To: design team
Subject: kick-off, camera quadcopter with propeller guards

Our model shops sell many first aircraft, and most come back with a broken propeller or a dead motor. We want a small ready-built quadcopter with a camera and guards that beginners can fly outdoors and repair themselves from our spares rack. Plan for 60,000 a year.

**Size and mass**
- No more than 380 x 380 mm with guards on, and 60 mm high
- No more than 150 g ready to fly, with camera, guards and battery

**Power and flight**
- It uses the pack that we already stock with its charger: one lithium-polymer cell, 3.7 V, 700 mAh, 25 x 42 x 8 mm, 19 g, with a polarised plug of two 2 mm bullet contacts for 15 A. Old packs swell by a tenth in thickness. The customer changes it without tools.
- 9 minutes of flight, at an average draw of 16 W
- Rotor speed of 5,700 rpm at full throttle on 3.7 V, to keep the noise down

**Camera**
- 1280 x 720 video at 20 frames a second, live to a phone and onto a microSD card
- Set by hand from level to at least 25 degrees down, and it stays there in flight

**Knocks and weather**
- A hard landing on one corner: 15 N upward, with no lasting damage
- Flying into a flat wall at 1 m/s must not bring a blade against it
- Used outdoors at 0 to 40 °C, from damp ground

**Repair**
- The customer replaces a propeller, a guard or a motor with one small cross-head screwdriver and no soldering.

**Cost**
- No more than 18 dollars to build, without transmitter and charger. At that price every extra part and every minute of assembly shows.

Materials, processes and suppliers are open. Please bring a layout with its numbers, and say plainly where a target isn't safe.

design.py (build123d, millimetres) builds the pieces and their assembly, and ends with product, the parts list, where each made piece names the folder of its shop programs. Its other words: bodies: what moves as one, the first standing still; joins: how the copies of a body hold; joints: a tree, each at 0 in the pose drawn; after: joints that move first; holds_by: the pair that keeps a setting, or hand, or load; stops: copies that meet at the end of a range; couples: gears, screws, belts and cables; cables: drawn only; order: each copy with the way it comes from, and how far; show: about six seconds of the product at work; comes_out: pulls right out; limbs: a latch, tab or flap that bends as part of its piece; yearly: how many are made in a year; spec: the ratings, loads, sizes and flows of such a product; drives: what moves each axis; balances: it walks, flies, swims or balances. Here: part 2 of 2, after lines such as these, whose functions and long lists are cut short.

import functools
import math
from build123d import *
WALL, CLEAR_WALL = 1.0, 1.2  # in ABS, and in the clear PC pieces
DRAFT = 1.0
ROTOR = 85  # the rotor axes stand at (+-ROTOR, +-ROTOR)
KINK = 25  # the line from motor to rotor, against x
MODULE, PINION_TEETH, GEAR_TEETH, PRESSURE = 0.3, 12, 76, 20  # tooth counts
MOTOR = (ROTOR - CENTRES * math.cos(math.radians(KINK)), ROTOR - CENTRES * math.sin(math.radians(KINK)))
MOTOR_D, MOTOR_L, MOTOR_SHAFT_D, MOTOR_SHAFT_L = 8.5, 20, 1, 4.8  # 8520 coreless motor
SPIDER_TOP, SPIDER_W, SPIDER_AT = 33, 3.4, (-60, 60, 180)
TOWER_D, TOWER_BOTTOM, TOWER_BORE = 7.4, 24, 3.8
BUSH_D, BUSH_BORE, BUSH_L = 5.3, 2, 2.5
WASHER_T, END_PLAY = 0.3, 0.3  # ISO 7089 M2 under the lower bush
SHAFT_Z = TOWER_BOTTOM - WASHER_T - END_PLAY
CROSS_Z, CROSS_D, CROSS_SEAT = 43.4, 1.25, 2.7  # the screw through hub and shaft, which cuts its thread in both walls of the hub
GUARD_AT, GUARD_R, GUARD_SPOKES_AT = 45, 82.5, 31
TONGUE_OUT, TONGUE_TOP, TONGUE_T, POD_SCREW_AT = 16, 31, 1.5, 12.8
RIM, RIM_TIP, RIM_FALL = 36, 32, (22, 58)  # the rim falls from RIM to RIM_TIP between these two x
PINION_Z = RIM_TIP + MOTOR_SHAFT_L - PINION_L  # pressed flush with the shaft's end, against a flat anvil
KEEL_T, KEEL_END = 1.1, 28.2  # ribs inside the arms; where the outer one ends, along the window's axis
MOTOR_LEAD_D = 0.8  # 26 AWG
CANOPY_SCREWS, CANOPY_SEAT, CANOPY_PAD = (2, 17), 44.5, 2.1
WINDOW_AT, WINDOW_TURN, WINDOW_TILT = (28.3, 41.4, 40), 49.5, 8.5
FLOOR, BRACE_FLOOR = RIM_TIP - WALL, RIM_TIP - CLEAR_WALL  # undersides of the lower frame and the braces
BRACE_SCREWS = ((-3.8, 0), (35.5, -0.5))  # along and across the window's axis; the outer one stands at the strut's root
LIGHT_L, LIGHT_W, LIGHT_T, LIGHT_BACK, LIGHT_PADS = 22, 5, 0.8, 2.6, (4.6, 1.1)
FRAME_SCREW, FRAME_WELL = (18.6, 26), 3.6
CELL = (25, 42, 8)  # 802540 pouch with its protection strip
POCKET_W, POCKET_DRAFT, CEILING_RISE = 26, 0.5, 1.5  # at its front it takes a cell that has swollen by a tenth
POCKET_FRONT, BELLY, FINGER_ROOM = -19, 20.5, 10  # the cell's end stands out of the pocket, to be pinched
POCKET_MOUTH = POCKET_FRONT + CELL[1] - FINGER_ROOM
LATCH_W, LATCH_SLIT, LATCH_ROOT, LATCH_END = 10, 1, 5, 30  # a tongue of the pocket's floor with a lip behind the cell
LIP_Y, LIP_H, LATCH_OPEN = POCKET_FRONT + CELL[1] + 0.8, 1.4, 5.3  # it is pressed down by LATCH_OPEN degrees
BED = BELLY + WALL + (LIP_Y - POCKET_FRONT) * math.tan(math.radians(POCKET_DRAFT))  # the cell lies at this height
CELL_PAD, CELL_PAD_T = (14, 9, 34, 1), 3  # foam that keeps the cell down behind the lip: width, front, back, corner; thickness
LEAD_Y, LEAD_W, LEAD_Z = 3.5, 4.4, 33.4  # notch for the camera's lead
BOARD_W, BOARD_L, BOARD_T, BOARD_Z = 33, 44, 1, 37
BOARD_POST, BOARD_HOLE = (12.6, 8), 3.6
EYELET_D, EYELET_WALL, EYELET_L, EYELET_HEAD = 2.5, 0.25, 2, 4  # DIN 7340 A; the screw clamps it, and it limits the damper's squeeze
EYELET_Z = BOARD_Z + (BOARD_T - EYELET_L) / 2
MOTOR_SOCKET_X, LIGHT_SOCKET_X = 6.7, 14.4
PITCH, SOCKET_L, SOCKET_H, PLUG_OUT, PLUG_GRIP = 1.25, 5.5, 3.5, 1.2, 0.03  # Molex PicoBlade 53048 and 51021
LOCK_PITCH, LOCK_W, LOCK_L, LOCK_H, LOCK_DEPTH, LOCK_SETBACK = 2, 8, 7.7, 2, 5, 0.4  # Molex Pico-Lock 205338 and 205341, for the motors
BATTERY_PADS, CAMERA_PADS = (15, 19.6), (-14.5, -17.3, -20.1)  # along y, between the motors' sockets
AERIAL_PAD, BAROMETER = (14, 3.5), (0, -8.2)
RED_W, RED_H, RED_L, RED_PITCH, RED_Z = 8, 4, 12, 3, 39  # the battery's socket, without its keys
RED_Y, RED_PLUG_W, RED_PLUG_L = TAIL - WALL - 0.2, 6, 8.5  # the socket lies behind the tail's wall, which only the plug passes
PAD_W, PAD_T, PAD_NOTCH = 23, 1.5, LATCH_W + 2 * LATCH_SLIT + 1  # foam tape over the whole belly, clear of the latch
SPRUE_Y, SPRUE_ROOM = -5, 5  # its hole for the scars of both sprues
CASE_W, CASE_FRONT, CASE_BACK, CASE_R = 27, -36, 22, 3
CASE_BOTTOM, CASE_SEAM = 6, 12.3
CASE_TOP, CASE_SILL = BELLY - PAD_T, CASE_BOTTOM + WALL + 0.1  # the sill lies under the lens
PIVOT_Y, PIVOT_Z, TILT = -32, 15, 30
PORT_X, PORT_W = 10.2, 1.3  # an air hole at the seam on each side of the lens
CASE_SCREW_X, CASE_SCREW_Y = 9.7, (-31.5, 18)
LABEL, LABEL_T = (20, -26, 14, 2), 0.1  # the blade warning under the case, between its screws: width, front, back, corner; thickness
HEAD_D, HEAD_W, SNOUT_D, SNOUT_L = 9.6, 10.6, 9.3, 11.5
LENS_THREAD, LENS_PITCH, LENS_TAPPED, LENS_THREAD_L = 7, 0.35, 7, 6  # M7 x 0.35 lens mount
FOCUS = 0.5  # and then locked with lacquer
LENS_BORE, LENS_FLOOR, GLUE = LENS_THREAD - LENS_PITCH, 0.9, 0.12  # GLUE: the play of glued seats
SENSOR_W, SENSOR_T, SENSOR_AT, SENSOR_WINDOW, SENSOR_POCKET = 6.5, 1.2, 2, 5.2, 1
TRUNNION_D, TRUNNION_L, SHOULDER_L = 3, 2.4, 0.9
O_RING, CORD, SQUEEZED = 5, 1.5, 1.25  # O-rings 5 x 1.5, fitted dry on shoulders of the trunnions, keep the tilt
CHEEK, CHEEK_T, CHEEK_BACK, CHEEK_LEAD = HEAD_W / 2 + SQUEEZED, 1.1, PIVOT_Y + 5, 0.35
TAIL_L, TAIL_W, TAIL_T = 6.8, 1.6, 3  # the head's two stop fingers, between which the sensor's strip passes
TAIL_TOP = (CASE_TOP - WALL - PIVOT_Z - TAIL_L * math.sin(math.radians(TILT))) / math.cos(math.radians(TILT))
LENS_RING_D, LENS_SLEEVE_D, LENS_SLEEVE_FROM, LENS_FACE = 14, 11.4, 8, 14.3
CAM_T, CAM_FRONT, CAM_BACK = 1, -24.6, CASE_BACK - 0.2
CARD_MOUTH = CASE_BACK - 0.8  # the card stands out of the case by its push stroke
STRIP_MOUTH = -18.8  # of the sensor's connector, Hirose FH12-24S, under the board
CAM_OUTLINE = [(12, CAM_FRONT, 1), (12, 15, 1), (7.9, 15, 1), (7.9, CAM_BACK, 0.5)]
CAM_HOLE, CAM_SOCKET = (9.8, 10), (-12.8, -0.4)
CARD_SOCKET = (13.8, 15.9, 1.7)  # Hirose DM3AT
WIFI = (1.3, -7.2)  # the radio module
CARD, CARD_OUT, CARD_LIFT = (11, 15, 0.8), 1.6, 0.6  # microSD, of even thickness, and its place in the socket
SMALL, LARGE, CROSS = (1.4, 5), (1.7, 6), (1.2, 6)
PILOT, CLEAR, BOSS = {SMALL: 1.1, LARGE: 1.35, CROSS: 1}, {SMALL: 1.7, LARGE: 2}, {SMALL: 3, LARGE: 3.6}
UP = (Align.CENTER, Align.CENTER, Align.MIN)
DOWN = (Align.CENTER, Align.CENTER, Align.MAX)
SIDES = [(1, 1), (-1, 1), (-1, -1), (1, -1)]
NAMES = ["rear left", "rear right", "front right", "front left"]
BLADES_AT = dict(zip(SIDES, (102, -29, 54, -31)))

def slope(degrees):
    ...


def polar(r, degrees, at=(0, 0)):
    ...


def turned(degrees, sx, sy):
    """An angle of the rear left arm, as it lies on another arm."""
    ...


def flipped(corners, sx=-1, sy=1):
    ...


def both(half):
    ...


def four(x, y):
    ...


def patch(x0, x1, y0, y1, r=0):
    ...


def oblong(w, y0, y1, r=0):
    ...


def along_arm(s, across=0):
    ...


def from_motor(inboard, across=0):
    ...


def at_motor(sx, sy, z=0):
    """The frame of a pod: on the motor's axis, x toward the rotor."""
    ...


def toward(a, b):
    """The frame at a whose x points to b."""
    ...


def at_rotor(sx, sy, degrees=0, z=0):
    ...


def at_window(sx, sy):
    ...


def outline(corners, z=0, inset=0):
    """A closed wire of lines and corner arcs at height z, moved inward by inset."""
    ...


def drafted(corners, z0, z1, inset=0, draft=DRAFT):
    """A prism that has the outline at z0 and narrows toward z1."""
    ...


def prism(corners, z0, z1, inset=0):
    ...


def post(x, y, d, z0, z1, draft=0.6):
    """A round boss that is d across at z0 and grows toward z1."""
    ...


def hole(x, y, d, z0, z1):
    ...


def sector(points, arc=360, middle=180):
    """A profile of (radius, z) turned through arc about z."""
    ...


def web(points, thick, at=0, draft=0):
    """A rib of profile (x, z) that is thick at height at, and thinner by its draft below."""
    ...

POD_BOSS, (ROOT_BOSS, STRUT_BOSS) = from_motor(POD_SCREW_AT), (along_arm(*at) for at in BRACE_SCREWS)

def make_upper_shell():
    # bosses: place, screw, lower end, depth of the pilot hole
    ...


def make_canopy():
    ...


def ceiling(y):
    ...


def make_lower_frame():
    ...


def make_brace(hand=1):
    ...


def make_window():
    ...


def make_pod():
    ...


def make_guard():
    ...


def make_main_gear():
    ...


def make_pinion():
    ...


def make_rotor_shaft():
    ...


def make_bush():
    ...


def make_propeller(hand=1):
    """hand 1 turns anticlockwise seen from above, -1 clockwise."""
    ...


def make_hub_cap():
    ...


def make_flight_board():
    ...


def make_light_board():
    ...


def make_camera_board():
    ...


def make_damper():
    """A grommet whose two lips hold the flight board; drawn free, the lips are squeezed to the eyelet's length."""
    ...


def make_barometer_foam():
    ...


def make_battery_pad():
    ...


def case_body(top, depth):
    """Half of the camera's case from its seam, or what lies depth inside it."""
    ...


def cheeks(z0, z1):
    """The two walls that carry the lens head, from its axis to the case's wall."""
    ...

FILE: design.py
def pivot_room():
    """The trunnions' bore, and the chamfers at the cheeks' split that lead the rubber rings in."""
    reach, lead = CHEEK + CHEEK_T + 0.3, 3 * CHEEK_LEAD
    chamfers = web(both([(CHEEK - CHEEK_LEAD, PIVOT_Z - 2 * lead), (CHEEK + CHEEK_LEAD, PIVOT_Z), (CHEEK - CHEEK_LEAD, PIVOT_Z + 2 * lead)]),
                   2 * (CHEEK_BACK - PIVOT_Y) - 1)
    return [Solid.make_cylinder(TRUNNION_D / 2 + 0.1, 2 * reach, Plane((-reach, PIVOT_Y, PIVOT_Z), z_dir=(1, 0, 0))), Pos(0, PIVOT_Y) * chamfers]


CASE_SCREWS = [(side * CASE_SCREW_X, y) for y in CASE_SCREW_Y for side in (1, -1)]


def lid_notches(grow=0):
    """For the tub's cheeks, the lead's socket and the card's, and the air holes."""
    x, y = CAM_SOCKET
    notches = [(oblong(2 * (CHEEK + CHEEK_T + 0.2), CASE_FRONT - 1, CHEEK_BACK), PIVOT_Z - CASE_SEAM),
               (patch(x - 2, x + 2, y - 3, y + 3), SOCKET_H + 0.2),
               (oblong(CARD_SOCKET[0] + 0.7, CASE_BACK - 2, CASE_BACK + 2), CARD_SOCKET[2] + 0.2),
               *((patch(at - PORT_W / 2, at + PORT_W / 2, CASE_FRONT - 1, CASE_FRONT + 2), PORT_W) for at in (PORT_X, -PORT_X))]
    return [drafted(plan, CASE_SEAM, CASE_SEAM + height + grow, -grow, 3) for plan, height in notches]


def make_camera_lid():
    with BuildPart() as part:
        add(case_body(True, 0))
        add(case_body(True, WALL), mode=Mode.SUBTRACT)
        add(lid_notches(), mode=Mode.SUBTRACT)
        add(cheeks(PIVOT_Z, CASE_TOP - 0.5))
        tie = patch(CHEEK + 0.5, CASE_SCREW_X, CASE_SCREW_Y[0] - 1, CASE_SCREW_Y[0] + 1)
        add([drafted(side, PIVOT_Z + 0.2, CASE_TOP - 0.5, draft=-0.5) for side in (tie, flipped(tie))])  # the bosses back the cheeks
        # a rib stiffens the roof where the lens head's fingers stop on it
        inner, outer, back = CHEEK + 0.1, CHEEK + CHEEK_T + 0.1, PIVOT_Y + TAIL_L + 0.9
        half = [(inner, back), (inner, CHEEK_BACK - 0.5), (outer, CHEEK_BACK - 0.5), (outer, back + CHEEK_T)]
        add(drafted(both(half), CASE_TOP - WALL - 1.8, CASE_TOP - 0.5, draft=-DRAFT))
        add([drafted(oblong(2 * CHEEK, CASE_FRONT - 1, PIVOT_Y + HEAD_D / 2 - 0.6), CASE_SEAM, CASE_TOP + 1, draft=0.5), *pivot_room()],
            mode=Mode.SUBTRACT)
        add([post(x, y, BOSS[SMALL], CASE_BOTTOM + WALL, CASE_TOP - 0.5, 0.5) for x, y in CASE_SCREWS])
        add([hole(x, y, PILOT[SMALL], CASE_BOTTOM + WALL, CASE_SEAM) for x, y in CASE_SCREWS], mode=Mode.SUBTRACT)
    return part.part


def board_notch(grow=0):
    """In the tub's back wall, where the board's tongue rests under the card."""
    return drafted(oblong(2 * CAM_OUTLINE[-1][0] + 0.6, CASE_BACK - 2, CASE_BACK + 2), CASE_SEAM + 1, CASE_SEAM - CAM_T - grow, -grow, 3)


def make_camera_tub():
    floor, board = CASE_BOTTOM + 0.5, CASE_SEAM - CAM_T
    with BuildPart() as part:
        add(case_body(False, 0))
        add(case_body(False, WALL), mode=Mode.SUBTRACT)
        add(cheeks(PIVOT_Z, floor))
        # stop ribs under the lens head's fingers, ledges and bosses for the board, guide ribs for the lid
        stop = patch(HEAD_W / 2 - TAIL_W - 0.2, CHEEK + CHEEK_T, CHEEK_BACK, CHEEK_BACK + 1.2)
        add([drafted(side, PIVOT_Z + TAIL_TOP - TAIL_T, floor, draft=-0.5) for side in (stop, flipped(stop))])
        ledge = patch(CASE_W / 2 - 3.5, CASE_W / 2 - 0.7, -21, -20)
        add([drafted(side, board, floor + 0.4, draft=-0.5) for side in (ledge, flipped(ledge))])
        guide = patch(CASE_W / 2 - 2.2, CASE_W / 2 - 0.7, -27.4, -26.3)
        lid_wall = prism(oblong(40, -40, 0), CASE_SEAM, 20) - drafted(oblong(CASE_W - 2 * WALL - 0.2, -41, 1), CASE_SEAM, 20, draft=8)
        add([drafted(side, CASE_SEAM + 1.2, floor + 0.4, draft=-0.5) - lid_wall for side in (guide, flipped(guide))])
        add([post(x, y, BOSS[SMALL], board, floor) for x, y in both([CAM_HOLE])])
        add([hole(x, y, PILOT[SMALL], board, board - 4.5) for x, y in both([CAM_HOLE])], mode=Mode.SUBTRACT)
        add([hole(x, y, CLEAR[SMALL], 0, floor + 1) for x, y in CASE_SCREWS], mode=Mode.SUBTRACT)
        add([drafted(oblong(2 * CHEEK, CASE_FRONT - 1, CASE_FRONT + 2), PIVOT_Z, CASE_SILL, draft=0.5), *pivot_room(), board_notch()],
            mode=Mode.SUBTRACT)
    return part.part


def make_lens_head():
    """About its pivot; the lens looks along -y."""
    with BuildPart() as part:
        with Locations(Rot(0, 90, 0)):
            Cylinder(HEAD_D / 2, HEAD_W + 1)
        low = TAIL_TOP - TAIL_T
        finger = web([(2, low), (TAIL_L - 0.8, low), (TAIL_L, low + 0.8), (TAIL_L, TAIL_TOP), (2, TAIL_TOP)], TAIL_W).rotate(Axis.Z, 90)
        with Locations(both([((HEAD_W - TAIL_W) / 2 - 0.2, 0)])):
            add(finger)
        sides = [(HEAD_W / 2 - abs(y) * slope(0.6), y) for y in (-HEAD_D, 0, HEAD_D)]
        add(prism(both(sides), -HEAD_D, HEAD_D), mode=Mode.INTERSECT)
        with Locations(Rot(0, 90, 0)):
            Cylinder(TRUNNION_D / 2, HEAD_W + 2 * TRUNNION_L)
            Cylinder(O_RING / 2 + 0.05, HEAD_W + 2 * SHOULDER_L)
        add(post(0, 0, SNOUT_D, SNOUT_L, 0, 0.55).rotate(Axis.X, 90))
        # the lens's tapped bore from the front, the window, and a pocket that centres the sensor both ways
        seat = SENSOR_W / 2 + 0.05
        rooms = [hole(0, 0, LENS_THREAD, SNOUT_L - LENS_TAPPED, SNOUT_L), hole(0, 0, LENS_BORE, -LENS_FLOOR, SNOUT_L),
                 hole(0, 0, SENSOR_WINDOW, -SENSOR_AT, 0), drafted(oblong(2 * seat, -seat, seat), -SENSOR_AT, -HEAD_D, draft=-2)]
        add([room.rotate(Axis.X, 90) for room in rooms], mode=Mode.SUBTRACT)
        back = [(HEAD_W / 2 - TAIL_W - 0.3 + (y - SENSOR_AT) * slope(0.6), y) for y in (SENSOR_AT + SENSOR_POCKET, HEAD_D)]
        add(prism(both(back), -HEAD_D, HEAD_D), mode=Mode.SUBTRACT)  # the strip leaves over the pocket's lower ledge
    return part.part


def make_lens_ring():
    """Along z from the pivot."""
    bore, sleeve, flange = (SNOUT_D + GLUE) / 2, LENS_SLEEVE_D / 2, LENS_RING_D / 2
    with BuildPart() as part:
        with BuildSketch(Plane.XZ):
            Polygon((bore + 0.04, LENS_SLEEVE_FROM), (sleeve + 0.05, LENS_SLEEVE_FROM), (sleeve + 0.1, LENS_FACE - 2.2), (flange, LENS_FACE - 1.1),
                    (flange, LENS_FACE - 0.4), (flange - 0.4, LENS_FACE), (bore + 0.4, LENS_FACE), (bore - 0.4, LENS_FACE - 0.8),
                    (bore - 0.4, SNOUT_L), (bore, SNOUT_L), align=None)
        revolve(axis=Axis.Z)
    return part.part


PAD = both([(PAD_W / 2, POCKET_FRONT - 0.5, 2), (PAD_W / 2, POCKET_MOUTH - 0.5, 1), (PAD_NOTCH / 2, POCKET_MOUTH - 0.5, 1),
            (PAD_NOTCH / 2, LATCH_ROOT - 1, 1)])


def make_camera_pad():
    with BuildPart() as part:
        with BuildSketch():
            add(Face(outline(PAD)))
            with Locations((0, SPRUE_Y)):
                Circle(SPRUE_ROOM / 2, mode=Mode.SUBTRACT)
        extrude(amount=PAD_T)
    return part.part


# ---------------------------------------------------------------- bought parts

def make_screw(size):
    d, length = size
    with BuildPart() as part:
        add(sector([(0, -length), (0.09 * d, -length), (d / 2, 0.8 * d - length), (d / 2, 0), (0.95 * d, 0), (0.95 * d, 0.48 * d),
                    (0.65 * d, 0.83 * d), (0, 0.83 * d)]))
        with Locations((0, 0, 0.83 * d)):
            Box(d, 0.22 * d, 0.45 * d, align=DOWN, mode=Mode.SUBTRACT)
            Box(0.22 * d, d, 0.45 * d, align=DOWN, mode=Mode.SUBTRACT)
    return part.part


def make_washer():
    with BuildPart() as part:
        Cylinder(2.5, WASHER_T, align=UP)
        Cylinder(1.1, WASHER_T, align=UP, mode=Mode.SUBTRACT)
    return part.part


def make_eyelet():
    with BuildPart() as part:
        Cylinder(EYELET_HEAD / 2, EYELET_WALL, align=DOWN)
        Cylinder(EYELET_D / 2, EYELET_L, align=UP)
        Hole(EYELET_D / 2 - EYELET_WALL)
    return part.part


def make_o_ring():
    with BuildPart() as part:
        Torus((O_RING + CORD) / 2, CORD / 2)
    return part.part


def make_motor_can():
    """The shaft's rear end lies open in the brush cap: a pin backs it there while the pinion is pressed on."""
    with BuildPart() as part:
        Cylinder(MOTOR_D / 2, MOTOR_L, align=DOWN)
        chamfer(part.edges().sort_by(Axis.Z)[-1], 0.3)
        Cylinder(1.5, 0.6, align=UP)
        add(hole(0, 0, MOTOR_SHAFT_D + 0.04, -MOTOR_L, 1), mode=Mode.SUBTRACT)
    return part.part


def make_motor_shaft():
    with BuildPart() as part:
        add(hole(0, 0, MOTOR_SHAFT_D, 0.4 - MOTOR_L, MOTOR_SHAFT_L))
        chamfer(part.edges().sort_by(Axis.Z)[-1], 0.15)
    return part.part


def make_socket(ways):
    """On the board at z = 0, its mouth at y = 0 facing +y."""
    w = PITCH * (ways - 1) + 3
    with BuildPart() as part:
        add(prism(oblong(w, -SOCKET_L, 0), 0, SOCKET_H))
        add([prism(oblong(w - 1, -3, 0), 0.5, SOCKET_H - 0.7), prism(oblong(0.8, -3, 0), 1, SOCKET_H - 0.3)], mode=Mode.SUBTRACT)
    return part.part


def make_plug(ways):
    w = PITCH * (ways - 1) + 3
    with BuildPart() as part:
        add([prism(oblong(w - 1 + PLUG_GRIP, -3, 0), 0.5, SOCKET_H - 0.7), prism(oblong(0.8, -3, 0), 1, SOCKET_H - 0.3),
             prism(oblong(w, 0, PLUG_OUT), 0.3, SOCKET_H - 0.3)])
    return part.part


def make_motor_socket():
    """On the board at z = 0, its mouth at y = 0 facing +y."""
    with BuildPart() as part:
        add(prism(oblong(LOCK_W, -LOCK_L, 0), 0, LOCK_H))
        add(prism(oblong(LOCK_W - 2, -LOCK_DEPTH, 0), 0.35, LOCK_H - 0.35), mode=Mode.SUBTRACT)
    return part.part


def make_motor_plug():
    with BuildPart() as part:
        add([prism(oblong(LOCK_W - 2 + PLUG_GRIP, -LOCK_DEPTH, 0), 0.35, LOCK_H - 0.35), prism(oblong(LOCK_W, 0, PLUG_OUT), 0.1, LOCK_H)])
    return part.part


def make_red_socket():
    with BuildPart() as part:
        add(prism(oblong(RED_W, -RED_L, 0), -RED_H / 2, RED_H / 2))
        add(prism(oblong(RED_PLUG_W, -6, 0), -1.3, 1.3), mode=Mode.SUBTRACT)
    return part.part


def make_red_plug():
    with BuildPart() as part:
        add([prism(oblong(RED_PLUG_W + PLUG_GRIP, -6, 0), -1.3, 1.3), prism(oblong(RED_PLUG_W, 0, RED_PLUG_L), -RED_H / 2, RED_H / 2)])
        add(prism(oblong(RED_PLUG_W, RED_PLUG_L - 1.2, RED_PLUG_L), -RED_H / 2 - 0.5, RED_H / 2 + 0.5))  # beads, pinched from above and below
    return part.part


def make_battery():
    w, length, thick = CELL
    with BuildPart() as part:
        Box(w, length, thick, align=(Align.CENTER, Align.MIN, Align.MIN))
        fillet(part.edges().filter_by(Axis.Y), 2)
    return part.part


def make_lens():
    """Along z from the pivot: rear cell, thread, flange and front glass."""
    flange = SNOUT_L + FOCUS
    with BuildPart() as part:
        add([hole(0, 0, LENS_THREAD - 1, 0.4, flange), hole(0, 0, LENS_THREAD, flange - LENS_THREAD_L, flange)])
        add(sector([(0, flange), (4.05, flange), (4.05, LENS_FACE - 0.9), (2.6, LENS_FACE - 0.9), (1.4, LENS_FACE - 0.45), (0, LENS_FACE - 0.3)]))
    return part.part


def make_sensor():
    """The chip on the stiffened end of its strip."""
    with BuildPart() as part:
        Box(SENSOR_W, SENSOR_W, SENSOR_T, align=DOWN)
    return part.part


def make_card_socket():
    w, length, high = CARD_SOCKET
    with BuildPart() as part:
        add(prism(oblong(w, -length, 0), 0, high))
        add(prism(oblong(CARD[0] - PLUG_GRIP, CARD_OUT - CARD[1], 0), CARD_LIFT, CARD_LIFT + CARD[2]), mode=Mode.SUBTRACT)
    return part.part


def make_warning_label():
    with BuildPart() as part:
        add(prism(oblong(*LABEL), 0, LABEL_T))
    return part.part


def make_card():
    with BuildPart() as part:
        add(prism(oblong(CARD[0], CARD_OUT - CARD[1], CARD_OUT), CARD_LIFT, CARD_LIFT + CARD[2]))
    return part.part


# ---------------------------------------------------------------- places

def rotor(s, z=0):
    return at_rotor(*s, BLADES_AT[s], z)


def pinion_place(s):
    """Turned so that its teeth lie in the gear's gaps."""
    toward = turned(KINK, *s)
    return at_motor(*s, PINION_Z) * Rot(0, 0, 180 / PINION_TEETH - (BLADES_AT[s] - toward - 180) * GEAR_TEETH / PINION_TEETH)


def light_place(sx, sy):
    x, y = ROOT_BOSS
    return Pos(sx * x, sy * y, RIM_TIP) * Rot(0, 0, turned(WINDOW_TURN, sx, sy))


def socket_place(x, sy, setback=0):
    """Under the flight board, the mouth at its front or rear edge."""
    return Pos(x, sy * (BOARD_L / 2 - setback), BOARD_Z) * Rot(0, 0, 90 - 90 * sy) * Rot(0, 180, 0)


def from_below(x, y, z):
    return Pos(x, y, z) * Rot(180, 0, 0)


BOARD = Pos(0, 0, BOARD_Z + BOARD_T) * Rot(0, 180, 0)
PIVOT = Pos(0, PIVOT_Y, PIVOT_Z)
LENS = PIVOT * Rot(90, 0, 0)
MOTOR_SOCKETS = [socket_place(sx * MOTOR_SOCKET_X, sy, LOCK_SETBACK) for sx, sy in SIDES]
LIGHT_SOCKETS = [socket_place(sx * LIGHT_SOCKET_X, sy) for sx, sy in SIDES]
LEAD_SOCKET = Pos(*CAM_SOCKET, CASE_SEAM) * Rot(0, 0, 90)
SMALL_SCREWS = [*(from_below(x, y, TONGUE_TOP - TONGUE_T) for x, y in four(*POD_BOSS)),
                *(from_below(x, y, BRACE_FLOOR) for x, y in four(*STRUT_BOSS)),
                *(from_below(x, y, CASE_BOTTOM) for x, y in CASE_SCREWS),
                *(Pos(x, y, CASE_SEAM) for x, y in both([CAM_HOLE]))]
LARGE_SCREWS = [*(from_below(x, y, EYELET_Z - EYELET_WALL) for x, y in four(*BOARD_POST)),
                *(from_below(x, y, BRACE_FLOOR) for x, y in four(*ROOT_BOSS)),
                *(from_below(x, y, RIM - 1.2) for x, y in four(*FRAME_SCREW)),
                *(from_below(0, y, CANOPY_SEAT - CANOPY_PAD) for y in CANOPY_SCREWS)]
CELL_AT = (0, POCKET_FRONT, BED)
CEILING = Pos(0, 0, ceiling(0)) * Rot(CEILING_RISE, 0, 0)

if __name__ == "__main__":
    brace_a, brace_b, window, pod, guard = make_brace(1), make_brace(-1), make_window(), make_pod(), make_guard()
    propeller_ccw, propeller_cw, cap = make_propeller(1), make_propeller(-1), make_hub_cap()
    gear, pinion, shaft, bush, washer = make_main_gear(), make_pinion(), make_rotor_shaft(), make_bush(), make_washer()
    can, motor_shaft, light, damper, o_ring = make_motor_can(), make_motor_shaft(), make_light_board(), make_damper(), make_o_ring()
    small, large, cross, eyelet = make_screw(SMALL), make_screw(LARGE), make_screw(CROSS), make_eyelet()
    socket_2, plug_2, motor_socket, motor_plug = make_socket(2), make_plug(2), make_motor_socket(), make_motor_plug()
    assembly = Compound(children=[
        Location() * make_upper_shell(),  # Upper shell-1
        Location() * make_canopy(),  # Canopy-1
        Location() * make_lower_frame(),  # Lower frame-1
        Location() * brace_a,  # Rear left brace-1
        Location() * brace_b,  # Rear right brace-1
        Rot(0, 0, 180) * brace_a,  # Front right brace-1
        Rot(0, 0, 180) * brace_b,  # Front left brace-1
        *[at_window(*s) * window for s in SIDES[:2]],  # Rear window
        *[at_window(*s) * window for s in SIDES[2:]],  # Front window
        *[light_place(*s) * light for s in SIDES[:2]],  # Rear light board
        *[light_place(*s) * light for s in SIDES[2:]],  # Front light board
        *[at_motor(*s) * pod for s in SIDES],  # Motor pod
        *[at_motor(*s, RIM_TIP) * can for s in SIDES],  # Motor
        *[at_motor(*s, RIM_TIP) * motor_shaft for s in SIDES],  # Motor rotor
        *[pinion_place(s) * pinion for s in SIDES],  # Pinion
        *[rotor(s) * gear for s in SIDES],  # Main gear
        *[rotor(s, SHAFT_Z) * shaft for s in SIDES],  # Rotor shaft
        *[rotor(s, SHAFT_Z) * washer for s in SIDES],  # Thrust washer
        *[at_rotor(*s, 0, z) * bush for z in (SPIDER_TOP - BUSH_L, TOWER_BOTTOM) for s in SIDES],  # Bush
        rotor(SIDES[0]) * propeller_ccw,  # Rear left propeller-1
        rotor(SIDES[1]) * propeller_cw,  # Rear right propeller-1
        rotor(SIDES[2]) * propeller_ccw,  # Front right propeller-1
        rotor(SIDES[3]) * propeller_cw,  # Front left propeller-1
        *[rotor(s) * cap for s in SIDES[:2]],  # Rear hub cap
        *[rotor(s) * cap for s in SIDES[2:]],  # Front hub cap
        *[rotor(s, CROSS_Z) * Pos(0, -CROSS_SEAT, 0) * Rot(90, 0, 0) * cross for s in SIDES],  # Hub screw
        *[at_rotor(*s, turned(GUARD_AT, *s)) * guard for s in SIDES],  # Guard
        BOARD * make_flight_board(),  # Flight board-1
        *[Pos(x, y, BOARD_Z) * damper for x, y in four(*BOARD_POST)],  # Damper
        *[Pos(x, y, EYELET_Z) * eyelet for x, y in four(*BOARD_POST)],  # Damper eyelet
        CEILING * Pos(*BAROMETER, WALL + 0.1) * make_barometer_foam(),  # Barometer foam-1
        *[place * motor_socket for place in MOTOR_SOCKETS],  # Motor socket
        *[place * motor_plug for place in MOTOR_SOCKETS],  # Motor plug
        *[place * socket_2 for place in LIGHT_SOCKETS],  # Two-way socket
        *[place * plug_2 for place in LIGHT_SOCKETS],  # Two-way plug
        LEAD_SOCKET * make_socket(3),  # Three-way socket-1
        LEAD_SOCKET * make_plug(3),  # Three-way plug-1
        Pos(0, RED_Y, RED_Z) * make_red_socket(),  # Battery socket-1
        Pos(0, RED_Y, RED_Z) * make_red_plug(),  # Battery plug-1
        Pos(*CELL_AT) * make_battery(),  # Battery-1
        CEILING * Pos(0, 0, -CELL_PAD_T) * make_battery_pad(),  # Battery pad-1
        Pos(0, 0, CASE_TOP) * make_camera_pad(),  # Camera pad-1
        Location() * make_camera_lid(),  # Camera lid-1
        Location() * make_camera_tub(),  # Camera tub-1
        Pos(0, 0, CASE_BOTTOM - LABEL_T) * make_warning_label(),  # Warning label-1
        Pos(0, 0, CASE_SEAM - CAM_T) * make_camera_board(),  # Camera board-1
        Pos(0, CARD_MOUTH, CASE_SEAM) * make_card_socket(),  # Card socket-1
        Pos(0, CARD_MOUTH, CASE_SEAM) * make_card(),  # Memory card-1
        PIVOT * make_lens_head(),  # Lens head-1
        LENS * make_lens_ring(),  # Lens ring-1
        LENS * make_lens(),  # Camera lens-1
        LENS * Pos(0, 0, -SENSOR_AT) * make_sensor(),  # Image sensor-1
        *[PIVOT * Pos(side * (HEAD_W + SQUEEZED) / 2, 0, 0) * Rot(0, 90, 0) * o_ring for side in (1, -1)],  # Friction ring
        *[place * small for place in SMALL_SCREWS],  # Small screw
        *[place * large for place in LARGE_SCREWS],  # Large screw
    ])


# ---------------------------------------------------------------- leads and product

def wire(d, colour, points, start, end):
    """A lead through points on the frame, which leaves along start and arrives along end."""
    points = [Vector(p) for p in points]
    ways = [Vector(start), *((b - a).normalized() + (c - b).normalized() for a, b, c in zip(points, points[1:], points[2:])), Vector(end)]
    return {"d": d, "finish": f"{colour} plastic", "through": [["frame", [round(v, 2) for v in p], [round(v, 3) for v in w.normalized()]]
                                                               for p, w in zip(points, ways)]}


PLUG_Y = BOARD_L / 2 + PLUG_OUT


def arm_wires(sx, sy):
    """Both leads of a motor and of a light, from the arm to their plugs."""
    wires = []
    motor_colours = ("red", "blue") if sx == sy else ("white", "black")
    (inner, _), (outer, offset) = BRACE_SCREWS
    keel = toward(POD_BOSS, STRUT_BOSS) * Pos(math.dist(POD_BOSS, STRUT_BOSS) / 2, 0)
    for k, motor_colour, light_colour in zip((sx * sy, -sx * sy), motor_colours, ("red", "black")):
        foot, apart = RIM_TIP - MOTOR_L, 0.45 * k
        duct = [(*from_motor(s, 0.6 * k), z) for s, z in ((2, foot), (4.6, foot - 2.6), (7.2, foot), (7.2, foot + 4), (7.2, 26), (7.2, 30.4))]
        kink = [(*from_motor(s, across), z) for s, across, z in ((9.8, 1.5 * k, 33.2), (POD_SCREW_AT, 2.1 * k, 33.5))]
        wedged = tuple((keel * Pos(0, -k * (KEEL_T / 2 + MOTOR_LEAD_D / 2 + 0.04), 34)).position)
        arm = [(*along_arm(s, across), z) for s, across, z in (
            (outer, offset + 2.1 * k, 34), (KEEL_END, 1.6 * k, 33.9), (17, 2.4 + apart, 34.2), (5, 3.8 + apart, 35.4), (inner, 3.8 + apart, 36.2),
            (-14, 5.4 + apart, 36.2))]
        plug = [(MOTOR_SOCKET_X - k * LOCK_PITCH / 2, PLUG_Y - LOCK_SETBACK + out, BOARD_Z - LOCK_H / 2) for out in (2.5, 0)]
        motor = [*duct, *kink, wedged, *arm, *plug]
        pad = inner + LIGHT_PADS[0]
        root = [(*along_arm(s, across), z) for s, across, z in (
            (pad, LIGHT_PADS[1] * k, RIM_TIP + LIGHT_T), (pad - 1.4, 1.3 + 1.2 * k, 34.5), (inner, 3.3 + apart, 34.8), (-12, 3.8 + apart, 34.8))]
        light = [*root, *((LIGHT_SOCKET_X - k * PITCH / 2, PLUG_Y + out, BOARD_Z - SOCKET_H / 2) for out in (4, 0))]
        for points, d, colour, start in ((motor, MOTOR_LEAD_D, motor_colour, -1), (light, 0.5, light_colour, 1)):
            wires.append(wire(d, colour, [(sx * x, sy * y, z) for x, y, z in points], (0, 0, start), (0, -sy, 0)))
    return wires


def camera_wire(k, colour):
    """From its hole in the flight board along the floor, out at the right side and in a loop to the camera's plug."""
    x, y = CAM_SOCKET
    apart, pad = 0.8 * k, CAMERA_PADS[k + 1]
    inside = [(0, pad, BOARD_Z), (-3, pad, 33.6), (-8.5 - apart, -11.5, 33.2), (-10 - apart, -2, 33.4), (-15, LEAD_Y - apart, LEAD_Z + 0.4),
              (-20, LEAD_Y - apart, LEAD_Z + 0.4)]
    loop = [(-26, 7.5 - apart, 32.8), (-29.5, 8.5 - apart, 27), (-26, 4.5 - apart, 18.5),
            (x - 6, y - k * PITCH, CASE_SEAM + 2), (x - PLUG_OUT, y - k * PITCH, CASE_SEAM + SOCKET_H / 2)]
    return wire(0.7, colour, inside + loop, (0, 0, -1), (1, 0, 0))


def battery_wires(k, pad, colour):
    x, cell_end, cell_z, plug_end = k * RED_PITCH / 2, CELL_AT[1] + CELL[1], CELL_AT[2] + CELL[2] / 2, RED_Y + RED_PLUG_L
    inner = [(0, pad, BOARD_Z + BOARD_T), (x, (pad + RED_Y - RED_L) / 2, RED_Z + 0.4), (x, RED_Y - RED_L, RED_Z)]
    return [wire(1.6, colour, inner, (k, 2, 2), (0, 1, 0)),
            wire(1.6, colour, [(x, cell_end, cell_z), (x, plug_end, cell_z), (x, plug_end + 6.5, (cell_z + RED_Z) / 2), (x, plug_end, RED_Z)],
                 (0, 1, 0), (0, -1, 0))]


def copies(name, *numbers):
    return [f"{name}-{n}" for n in numbers]


def put(names, way, travel):
    return {"put": names, "from": list(way), "travel": travel}


def made(folder, material, finish):
    return {"folder": folder, "material": material, "finish": finish}


ABOVE, BELOW, FOUR = (0, 0, 1), (0, 0, -1), (1, 2, 3, 4)
WHITE, BLACK, TURQUOISE = "white plastic", "black plastic", "#1fb9c9 clear"
PROPELLERS = [f"{name.capitalize()} propeller-1" for name in NAMES]
BRACES = [f"{name.capitalize()} brace-1" for name in NAMES]
CAPS, WINDOWS, LIGHTS = ([*copies(f"Rear {what}", 1, 2), *copies(f"Front {what}", 1, 2)] for what in ("hub cap", "window", "light board"))
ARMS = list(zip(FOUR, SIDES, NAMES))
MOTOR_NAME = "coreless brushed motor 8520, 3.7 V 2.5 A, 1.3 mNm at 36000 rpm"
RATIO = GEAR_TEETH / PINION_TEETH

product = {
    "name": "Camera quadcopter with propeller guards",
    "yearly": 60000,
    "pieces": {
        "Upper shell": made("upper_shell", "ABS", WHITE),
        "Canopy": made("canopy", "ABS", BLACK),
        "Lower frame": made("lower_frame", "ABS", BLACK),
        "Rear left brace": made("brace_a", "PC", "clear"),
        "Rear right brace": made("brace_b", "PC", "clear"),
        "Front right brace": made("brace_a", "PC", TURQUOISE),
        "Front left brace": made("brace_b", "PC", TURQUOISE),
        "Rear window": made("window", "PC", "clear"),

        "Front window": made("window", "PC", TURQUOISE),
        "Rear light board": made("rear_light_board", "FR4", WHITE),
        "Front light board": made("front_light_board", "FR4", WHITE),
        "Motor pod": made("motor_pod", "ABS", BLACK),
        # two of each sense of rotation, told apart by the colours of their leads
        "Motor": {"bought": MOTOR_NAME, "material": "steel", "finish": "nickel", "grams": 4.85},
        "Motor rotor": {"bought": MOTOR_NAME, "material": "steel", "finish": "steel", "grams": 0.15},
        "Pinion": made("pinion", "brass C360", "brass"),
        "Main gear": made("main_gear", "acetal (POM)", BLACK),
        "Rotor shaft": made("rotor_shaft", "stainless steel 420", "stainless steel"),
        "Thrust washer": {"bought": "ISO7089 M2"},
        "Bush": made("bush", "sintered bronze", "bronze"),
        "Rear left propeller": made("propeller_ccw", "ABS", "#2c2c30 plastic"),
        "Rear right propeller": made("propeller_cw", "ABS", "#2c2c30 plastic"),
        "Front right propeller": made("propeller_ccw", "ABS", WHITE),
        "Front left propeller": made("propeller_cw", "ABS", WHITE),
        "Rear hub cap": made("hub_cap", "ABS", BLACK),
        "Front hub cap": made("hub_cap", "ABS", WHITE),
        "Hub screw": {"bought": "TAPPING 1.2x6"},
        "Guard": made("guard", "PA6", BLACK),
        "Flight board": made("flight_board", "FR4", "red plastic"),
        "Damper": made("damper", "silicone", "grey rubber"),
        "Damper eyelet": {"bought": "eyelet DIN 7340 A 2.5 x 0.25 x 2", "material": "brass C260", "finish": "brass", "grams": 0.05},
        "Barometer foam": made("barometer_foam", "foam", "black foam"),
        "Motor socket": {"bought": "socket Molex Pico-Lock 205338-0002, 2 mm, 6.5 A", "material": "PA6", "finish": BLACK, "grams": 0.15},
        "Motor plug": {"bought": "plug Molex Pico-Lock 205341-0202, 2 mm, 6.5 A", "material": "PA6", "finish": BLACK, "grams": 0.1},
        "Two-way socket": {"bought": "socket Molex PicoBlade 53048-0210, 1.25 mm", "material": "PA6", "finish": WHITE, "grams": 0.1},
        "Two-way plug": {"bought": "plug Molex PicoBlade 51021-0200, 1.25 mm", "material": "PA6", "finish": WHITE, "grams": 0.06},
        "Three-way socket": {"bought": "socket Molex PicoBlade 53048-0310, 1.25 mm", "material": "PA6", "finish": WHITE, "grams": 0.13},
        "Three-way plug": {"bought": "plug Molex PicoBlade 51021-0300, 1.25 mm", "material": "PA6", "finish": WHITE, "grams": 0.08},
        "Battery socket": {"bought": "battery socket, polarised, two 2 mm bullet contacts, 15 A", "material": "PA6", "finish": "red plastic",
                           "grams": 0.6},
        "Battery plug": {"bought": "battery plug, polarised, two 2 mm bullet contacts, 15 A", "material": "PA6", "finish": "red plastic",
                         "grams": 0.6},
        "Battery": {"bought": "lithium-polymer battery 802540, 3.7 V 0.7 Ah 25C, with protection circuit and thermistor", "material": "aluminium",
                    "finish": "black plastic", "grams": 19},
        "Battery pad": made("battery_pad", "foam", "black foam"),
        "Camera pad": made("camera_pad", "foam", "black foam"),
        "Camera lid": made("camera_lid", "ABS", BLACK),
        "Camera tub": made("camera_tub", "ABS", BLACK),
        "Warning label": {"bought": "self-adhesive label, printed: keep hands and face away until the blades stand still", "material": "PC",
                          "finish": "yellow plastic", "grams": 0.1},
        "Camera board": made("camera_board", "FR4", "blue plastic"),
        "Card socket": {"bought": "microSD socket Hirose DM3AT, push-push", "material": "steel", "finish": "stainless steel", "grams": 0.5},
        "Memory card": {"bought": "microSD card 4 GB", "material": "PC", "finish": BLACK, "grams": 0.25},
        "Lens head": {**made("lens_head", "ABS", BLACK),
                      "threads": [{"male": False, "d": LENS_THREAD, "pitch": LENS_PITCH, "from": [0, -SNOUT_L, 0],
                                   "to": [0, LENS_TAPPED - SNOUT_L, 0]}]},
        "Lens ring": made("lens_ring", "ABS", "chrome"),
        "Camera lens": {"bought": "wide-angle M7 lens", "material": "glass", "finish": "black glass", "grams": 1,
                        "threads": [{"male": True, "d": LENS_THREAD, "pitch": LENS_PITCH, "from": [0, 0, SNOUT_L + FOCUS],
                                     "to": [0, 0, SNOUT_L + FOCUS - LENS_THREAD_L]}]},
        "Image sensor": {"bought": "image sensor OV3660 on a 24-way flexible strip, 2.8 V", "material": "glass", "finish": "black glass",
                         "grams": 0.2},
        "Friction ring": {"bought": "ORING 5x1.5", "material": "rubber NBR"},
        "Small screw": {"bought": "TAPPING 1.4x5"},
        "Large screw": {"bought": "TAPPING 1.7x6"},
    },
    "bodies": {
        "frame": ["Upper shell-1"],
        **{f"{name} propeller": [PROPELLERS[n - 1], CAPS[n - 1], *(f"{p}-{n}" for p in ("Main gear", "Rotor shaft", "Thrust washer", "Hub screw"))]
           for n, _, name in ARMS},
        **{f"{name} armature": [f"Motor rotor-{n}", f"Pinion-{n}"] for n, _, name in ARMS},
        "lens": ["Lens head-1", "Lens ring-1", "Camera lens-1", "Image sensor-1", "Friction ring-1", "Friction ring-2"],
        "battery": ["Battery-1"],
    },
    "joins": [
        *([f"Bush-{n}", "Upper shell-1", "press"] for n in range(1, 9)),
        *([f"Motor-{n}", seat, "press"] for n in FOUR for seat in ("Upper shell-1", f"Motor pod-{n}")),
        *([f"Pinion-{n}", f"Motor rotor-{n}", "press"] for n in FOUR),
        *([f"Main gear-{n}", f"Rotor shaft-{n}", "press"] for n in FOUR),
        *([f"Guard-{n}", "Upper shell-1", "snap"] for n in FOUR),
        *([cap, propeller, "glue"] for cap, propeller in zip(CAPS, PROPELLERS)),
        *([window, "Upper shell-1", "glue"] for window in WINDOWS),
        *([light, brace, "glue"] for light, brace in zip(LIGHTS, BRACES)),
        *([f"{kind} socket-{n}", "Flight board-1", "solder"] for kind in ("Motor", "Two-way") for n in FOUR),
        ["Three-way socket-1", "Camera board-1", "solder"], ["Card socket-1", "Camera board-1", "solder"],
        # the plugs hold by their contacts and locks, the card by its socket's latch, and all come out by hand
        *([f"{kind} plug-{n}", f"{kind} socket-{n}", "press"] for kind in ("Motor", "Two-way") for n in FOUR),
        ["Three-way plug-1", "Three-way socket-1", "press"], ["Memory card-1", "Card socket-1", "press"],
        ["Battery plug-1", "Battery socket-1", "press"],
        # the foams are self-adhesive, those on the lower frame on that face only
        ["Barometer foam-1", "Lower frame-1", "glue"], ["Battery pad-1", "Lower frame-1", "glue"],
        ["Camera pad-1", "Camera lid-1", "glue"], ["Camera pad-1", "Lower frame-1", "glue"],
        ["Warning label-1", "Camera tub-1", "glue"],
        *([piece, "Lens head-1", "glue"] for piece in ("Image sensor-1", "Lens ring-1")),
    ],
    "joints": [
        *({"name": f"{name} rotor", "type": "hinge", "on": "frame", "moves": f"{name} propeller", "at": [sx * ROTOR, sy * ROTOR, SPIDER_TOP],
           "axis": [0, 0, 1]} for _, (sx, sy), name in ARMS),
        *({"name": f"{name} motor", "type": "hinge", "on": "frame", "moves": f"{name} armature", "at": [sx * MOTOR[0], sy * MOTOR[1], RIM_TIP],
           "axis": [0, 0, 1]} for _, (sx, sy), name in ARMS),
        {"name": "camera tilt", "type": "hinge", "on": "frame", "moves": "lens", "at": [0, PIVOT_Y, PIVOT_Z], "axis": [1, 0, 0], "range": [0, TILT],
         "holds_by": ["Friction ring-1", "Camera tub-1"]},  # both rings rub, each on a cheek that is half tub and half lid
        {"name": "battery out", "type": "slide", "on": "frame", "moves": "battery", "at": list(CELL_AT), "axis": [0, 1, 0], "range": [0, 60],
         "comes_out": True, "after": {"battery latch": LATCH_OPEN}, "holds_by": ["Battery-1", "Lower frame-1"]},
    ],
    "limbs": [{"name": "battery latch", "of": "Lower frame-1", "at": [0, LATCH_ROOT, BELLY + 0.6], "axis": [-1, 0, 0], "range": [0, LATCH_OPEN],
               "box": [[-(LATCH_W + LATCH_SLIT) / 2, LATCH_ROOT, BELLY - 1], [(LATCH_W + LATCH_SLIT) / 2, LATCH_END + 1, BED + LIP_H + 1]]}],
    "stops": [{"joint": "camera tilt", "at": 0, "between": ["Lens head-1", "Camera tub-1"]},
              {"joint": "camera tilt", "at": TILT, "between": ["Lens head-1", "Camera lid-1"]}],
    "couples": [{"follows": f"{name} motor", "drive": f"{name} rotor", "ratio": -RATIO, "between": [f"Pinion-{n}", f"Main gear-{n}"]}
                for n, _, name in ARMS],
    # 1.3 mN m at the motor's rated point and 3 mN m stalled, times 6.33, less 15% in gears and bushes; 5,700 rpm at the rotor.
    # It hovers at about 4,500 rpm on 3 mN m.
    "drives": [{"joint": f"{name} rotor", "by": [f"Motor-{n}", f"Motor rotor-{n}"], "rated": 0.007, "peak": 0.016, "speed": 34200}
               for n, _, name in ARMS],
    "balances": True,
    # Rails: the cell (80 mOhm with its strip, plug and leads) gives 3.7 V, 4.2 A on average, 10.5 A at full throttle and 14 A for the moment
    #   of a stall, through the red plug (15 A) and two 20 AWG wires to the flight board. Its protection strip cuts a short or a deep discharge.
    #   3.7 V: each motor (1 A in hover, 2.5 A at full throttle, 5.8 A stalled) through a low-side MOSFET (5 A, 20 A in pulses) with a flywheel
    #   diode (7 A in pulses), a locking plug (6.5 A) and two 26 AWG wires. The processor reads each motor's back EMF through a divider in the
    #   gaps of its pulses, caps the rotors at 5,700 rpm, and cuts all four motors within 0.2 s of a stall; its watchdog and the gates'
    #   pull-downs stop them if it hangs.
    #   3.7 V: each light (16 mA) through a MOSFET, a smaller two-way plug (1 A) that fits no motor's socket, and two 32 AWG wires;
    #   the camera (0.4 A, 0.6 A on a low cell, and a trigger line) through a lead that ends in the three-way plug (1 A).
    #   3.3 V, 60 mA, from a regulator on the flight board: processor, gyro, barometer and receiver, all on that board and working from 2.4 V.
    #   3.66 V from a step-up converter on the camera board, down to 2.4 V from the cell, and from it 3.3 V, 0.6 A: Wi-Fi processor and card;
    #   2.8 and 1.5 V from that, by regulators: the sensor, through its flexible strip.
    #   The motors start only once the transmitter arms them, and its stop button cuts all four; the red plug is the hard disconnect.
    "cables": [
        *(lead for s in SIDES for lead in arm_wires(*s)),
        *(camera_wire(k, colour) for k, colour in ((-1, "yellow"), (0, "black"), (1, "red"))),
        *battery_wires(1, BATTERY_PADS[0], "red"), *battery_wires(-1, BATTERY_PADS[1], "black"),
        # the aerials of receiver and camera, each free at one end
        wire(0.6, "white", [(-AERIAL_PAD[0], AERIAL_PAD[1], BOARD_Z + BOARD_T), (-11, 1.5, 41.5), (-7, -6, 43), (-5, -21, 43)], ABOVE, (0, -1, 0)),
        wire(0.8, "grey", [(WIFI[0] + 5, WIFI[1] + 5.5, CASE_SEAM + 2.6), (10.5, -6, CASE_SEAM + 4), (10.5, CAM_FRONT + 1, CASE_SEAM + 4)],
             (1, 0, 0.3), (0, -1, 0)),
        # the sensor's strip, 6 wide, in a loop that gives with the tilt; its end, 12.5 wide, is plugged in before the board goes into the tub
        {"d": 0.2, "finish": "orange plastic", "through": [["lens", [0, PIVOT_Y + SENSOR_AT + SENSOR_T, PIVOT_Z - SENSOR_W / 2 + 0.2], [0, 0.3, -1]],
                                                           ["frame", [0, CHEEK_BACK + 0.6, CASE_BOTTOM + 2], [0, 1, 0]],
                                                           ["frame", [0, STRIP_MOUTH - 3, CASE_SEAM - CAM_T - 0.7], [0, 1, 0]],
                                                           ["frame", [0, STRIP_MOUTH, CASE_SEAM - CAM_T - 0.7], [0, 1, 0]]]},
    ],
    "order": [
        {"put": ["Upper shell-1"]},
        put(["Canopy-1"], ABOVE, 25), put(copies("Large screw", 13, 14), BELOW, 25),
        put(WINDOWS, BELOW, 20),
        put(copies("Bush", *FOUR), ABOVE, 10), put(copies("Bush", 5, 6, 7, 8), BELOW, 10),
        *(step for n in FOUR for step in (
            {"group": f"shaft {n}", "steps": [{"put": [f"Rotor shaft-{n}"]}, put([f"Thrust washer-{n}"], ABOVE, 25)]},
            put([f"@shaft {n}"], BELOW, 30))),
        put(copies("Main gear", *FOUR), ABOVE, 20),
        *(step for n in FOUR for step in (
            {"group": f"motor {n}", "steps": [{"put": [f"Motor-{n}", f"Motor rotor-{n}"]}, put([f"Pinion-{n}"], ABOVE, 8)]},
            put([f"@motor {n}"], BELOW, 20))),
        put(copies("Motor pod", *FOUR), BELOW, 25), put(copies("Small screw", *FOUR), BELOW, 35),
        {"group": "flight controller", "steps": [
            {"put": ["Flight board-1"]}, put([*copies("Motor socket", *FOUR), *copies("Two-way socket", *FOUR)], BELOW, 8),
            put(copies("Damper", *FOUR), BELOW, 8), put(copies("Damper eyelet", *FOUR), BELOW, 8)]},
        put(["@flight controller"], BELOW, 30), put(copies("Large screw", *FOUR), BELOW, 25),
        put(copies("Motor plug", 1, 2), (0, 1, 0), 5.5), put(copies("Motor plug", 3, 4), (0, -1, 0), 5.5),
        put(["Battery socket-1"], BELOW, 20),
        *(step for n in FOUR for step in (
            {"group": f"brace {n}", "steps": [{"put": [BRACES[n - 1]]}, put([LIGHTS[n - 1]], ABOVE, 8)]}, put([f"@brace {n}"], BELOW, 40))),
        put([*copies("Large screw", 5, 6, 7, 8), *copies("Small screw", 5, 6, 7, 8)], BELOW, 35),
        put(copies("Two-way plug", 1, 2), (0, 1, 0), 3.5), put(copies("Two-way plug", 3, 4), (0, -1, 0), 3.5),
        {"group": "tray", "steps": [{"put": ["Lower frame-1"]}, {"put": ["Battery pad-1"], "path": [[0, 0, -3], [0, 45, 0]]},
                                    put(["Barometer foam-1"], ABOVE, 8)]},
        put(["@tray"], BELOW, 40), put(copies("Large screw", 9, 10, 11, 12), BELOW, 25),
        {"group": "camera", "steps": [
            {"put": ["Camera tub-1"]},
            {"group": "camera electronics", "steps": [{"put": ["Camera board-1"]}, put(["Card socket-1", "Three-way socket-1"], ABOVE, 8)]},
            put(["@camera electronics"], ABOVE, 15), put(copies("Small screw", 13, 14), ABOVE, 15),
            {"group": "lens unit", "steps": [
                {"put": ["Lens head-1"]}, put(["Image sensor-1"], (0, 1, 0), 8), put(["Camera lens-1"], (0, -1, 0), 16),
                put(["Friction ring-1"], (1, 0, 0), 5), put(["Friction ring-2"], (-1, 0, 0), 5)]},
            put(["@lens unit"], ABOVE, 15), put(["Camera lid-1"], ABOVE, 20), put(copies("Small screw", 9, 10, 11, 12), BELOW, 10),
            put(["Lens ring-1"], (0, -1, 0), 8), put(["Memory card-1"], (0, 1, 0), 18), put(["Camera pad-1"], ABOVE, 5),
            put(["Warning label-1"], BELOW, 5)]},
        put(["@camera"], BELOW, 25), put(["Three-way plug-1"], (-1, 0, 0), 6),
        put(copies("Guard", *FOUR), ABOVE, 25),
        *(step for n in FOUR for step in (
            {"group": f"propeller {n}", "steps": [{"put": [PROPELLERS[n - 1]]}, put([CAPS[n - 1]], ABOVE, 8)]},
            put([f"@propeller {n}"], ABOVE, 15))),
        *(put([f"Hub screw-{n}"], (*polar(1, BLADES_AT[s] - 90), 0), 8) for n, s, _ in ARMS),
        put(["Battery-1"], (0, 1, 0), 70), put(["Battery plug-1"], (0, 1, 0), 14),
    ],
    "show": [
        {"move": {"camera tilt": 25}, "seconds": 1},
        {"light": True, "seconds": 0.5},
        {"move": {f"{name} rotor": sx * sy * 2160 for _, (sx, sy), name in ARMS}, "seconds": 4, "steady": True},
        {"move": {"camera tilt": 0}, "seconds": 1},
    ],
    "spec": {"grams": 134, "volts": 3.7, "watts": 16, "run_hours": 0.15, "rpm": 5700, "use": "toy, outdoor"},
}
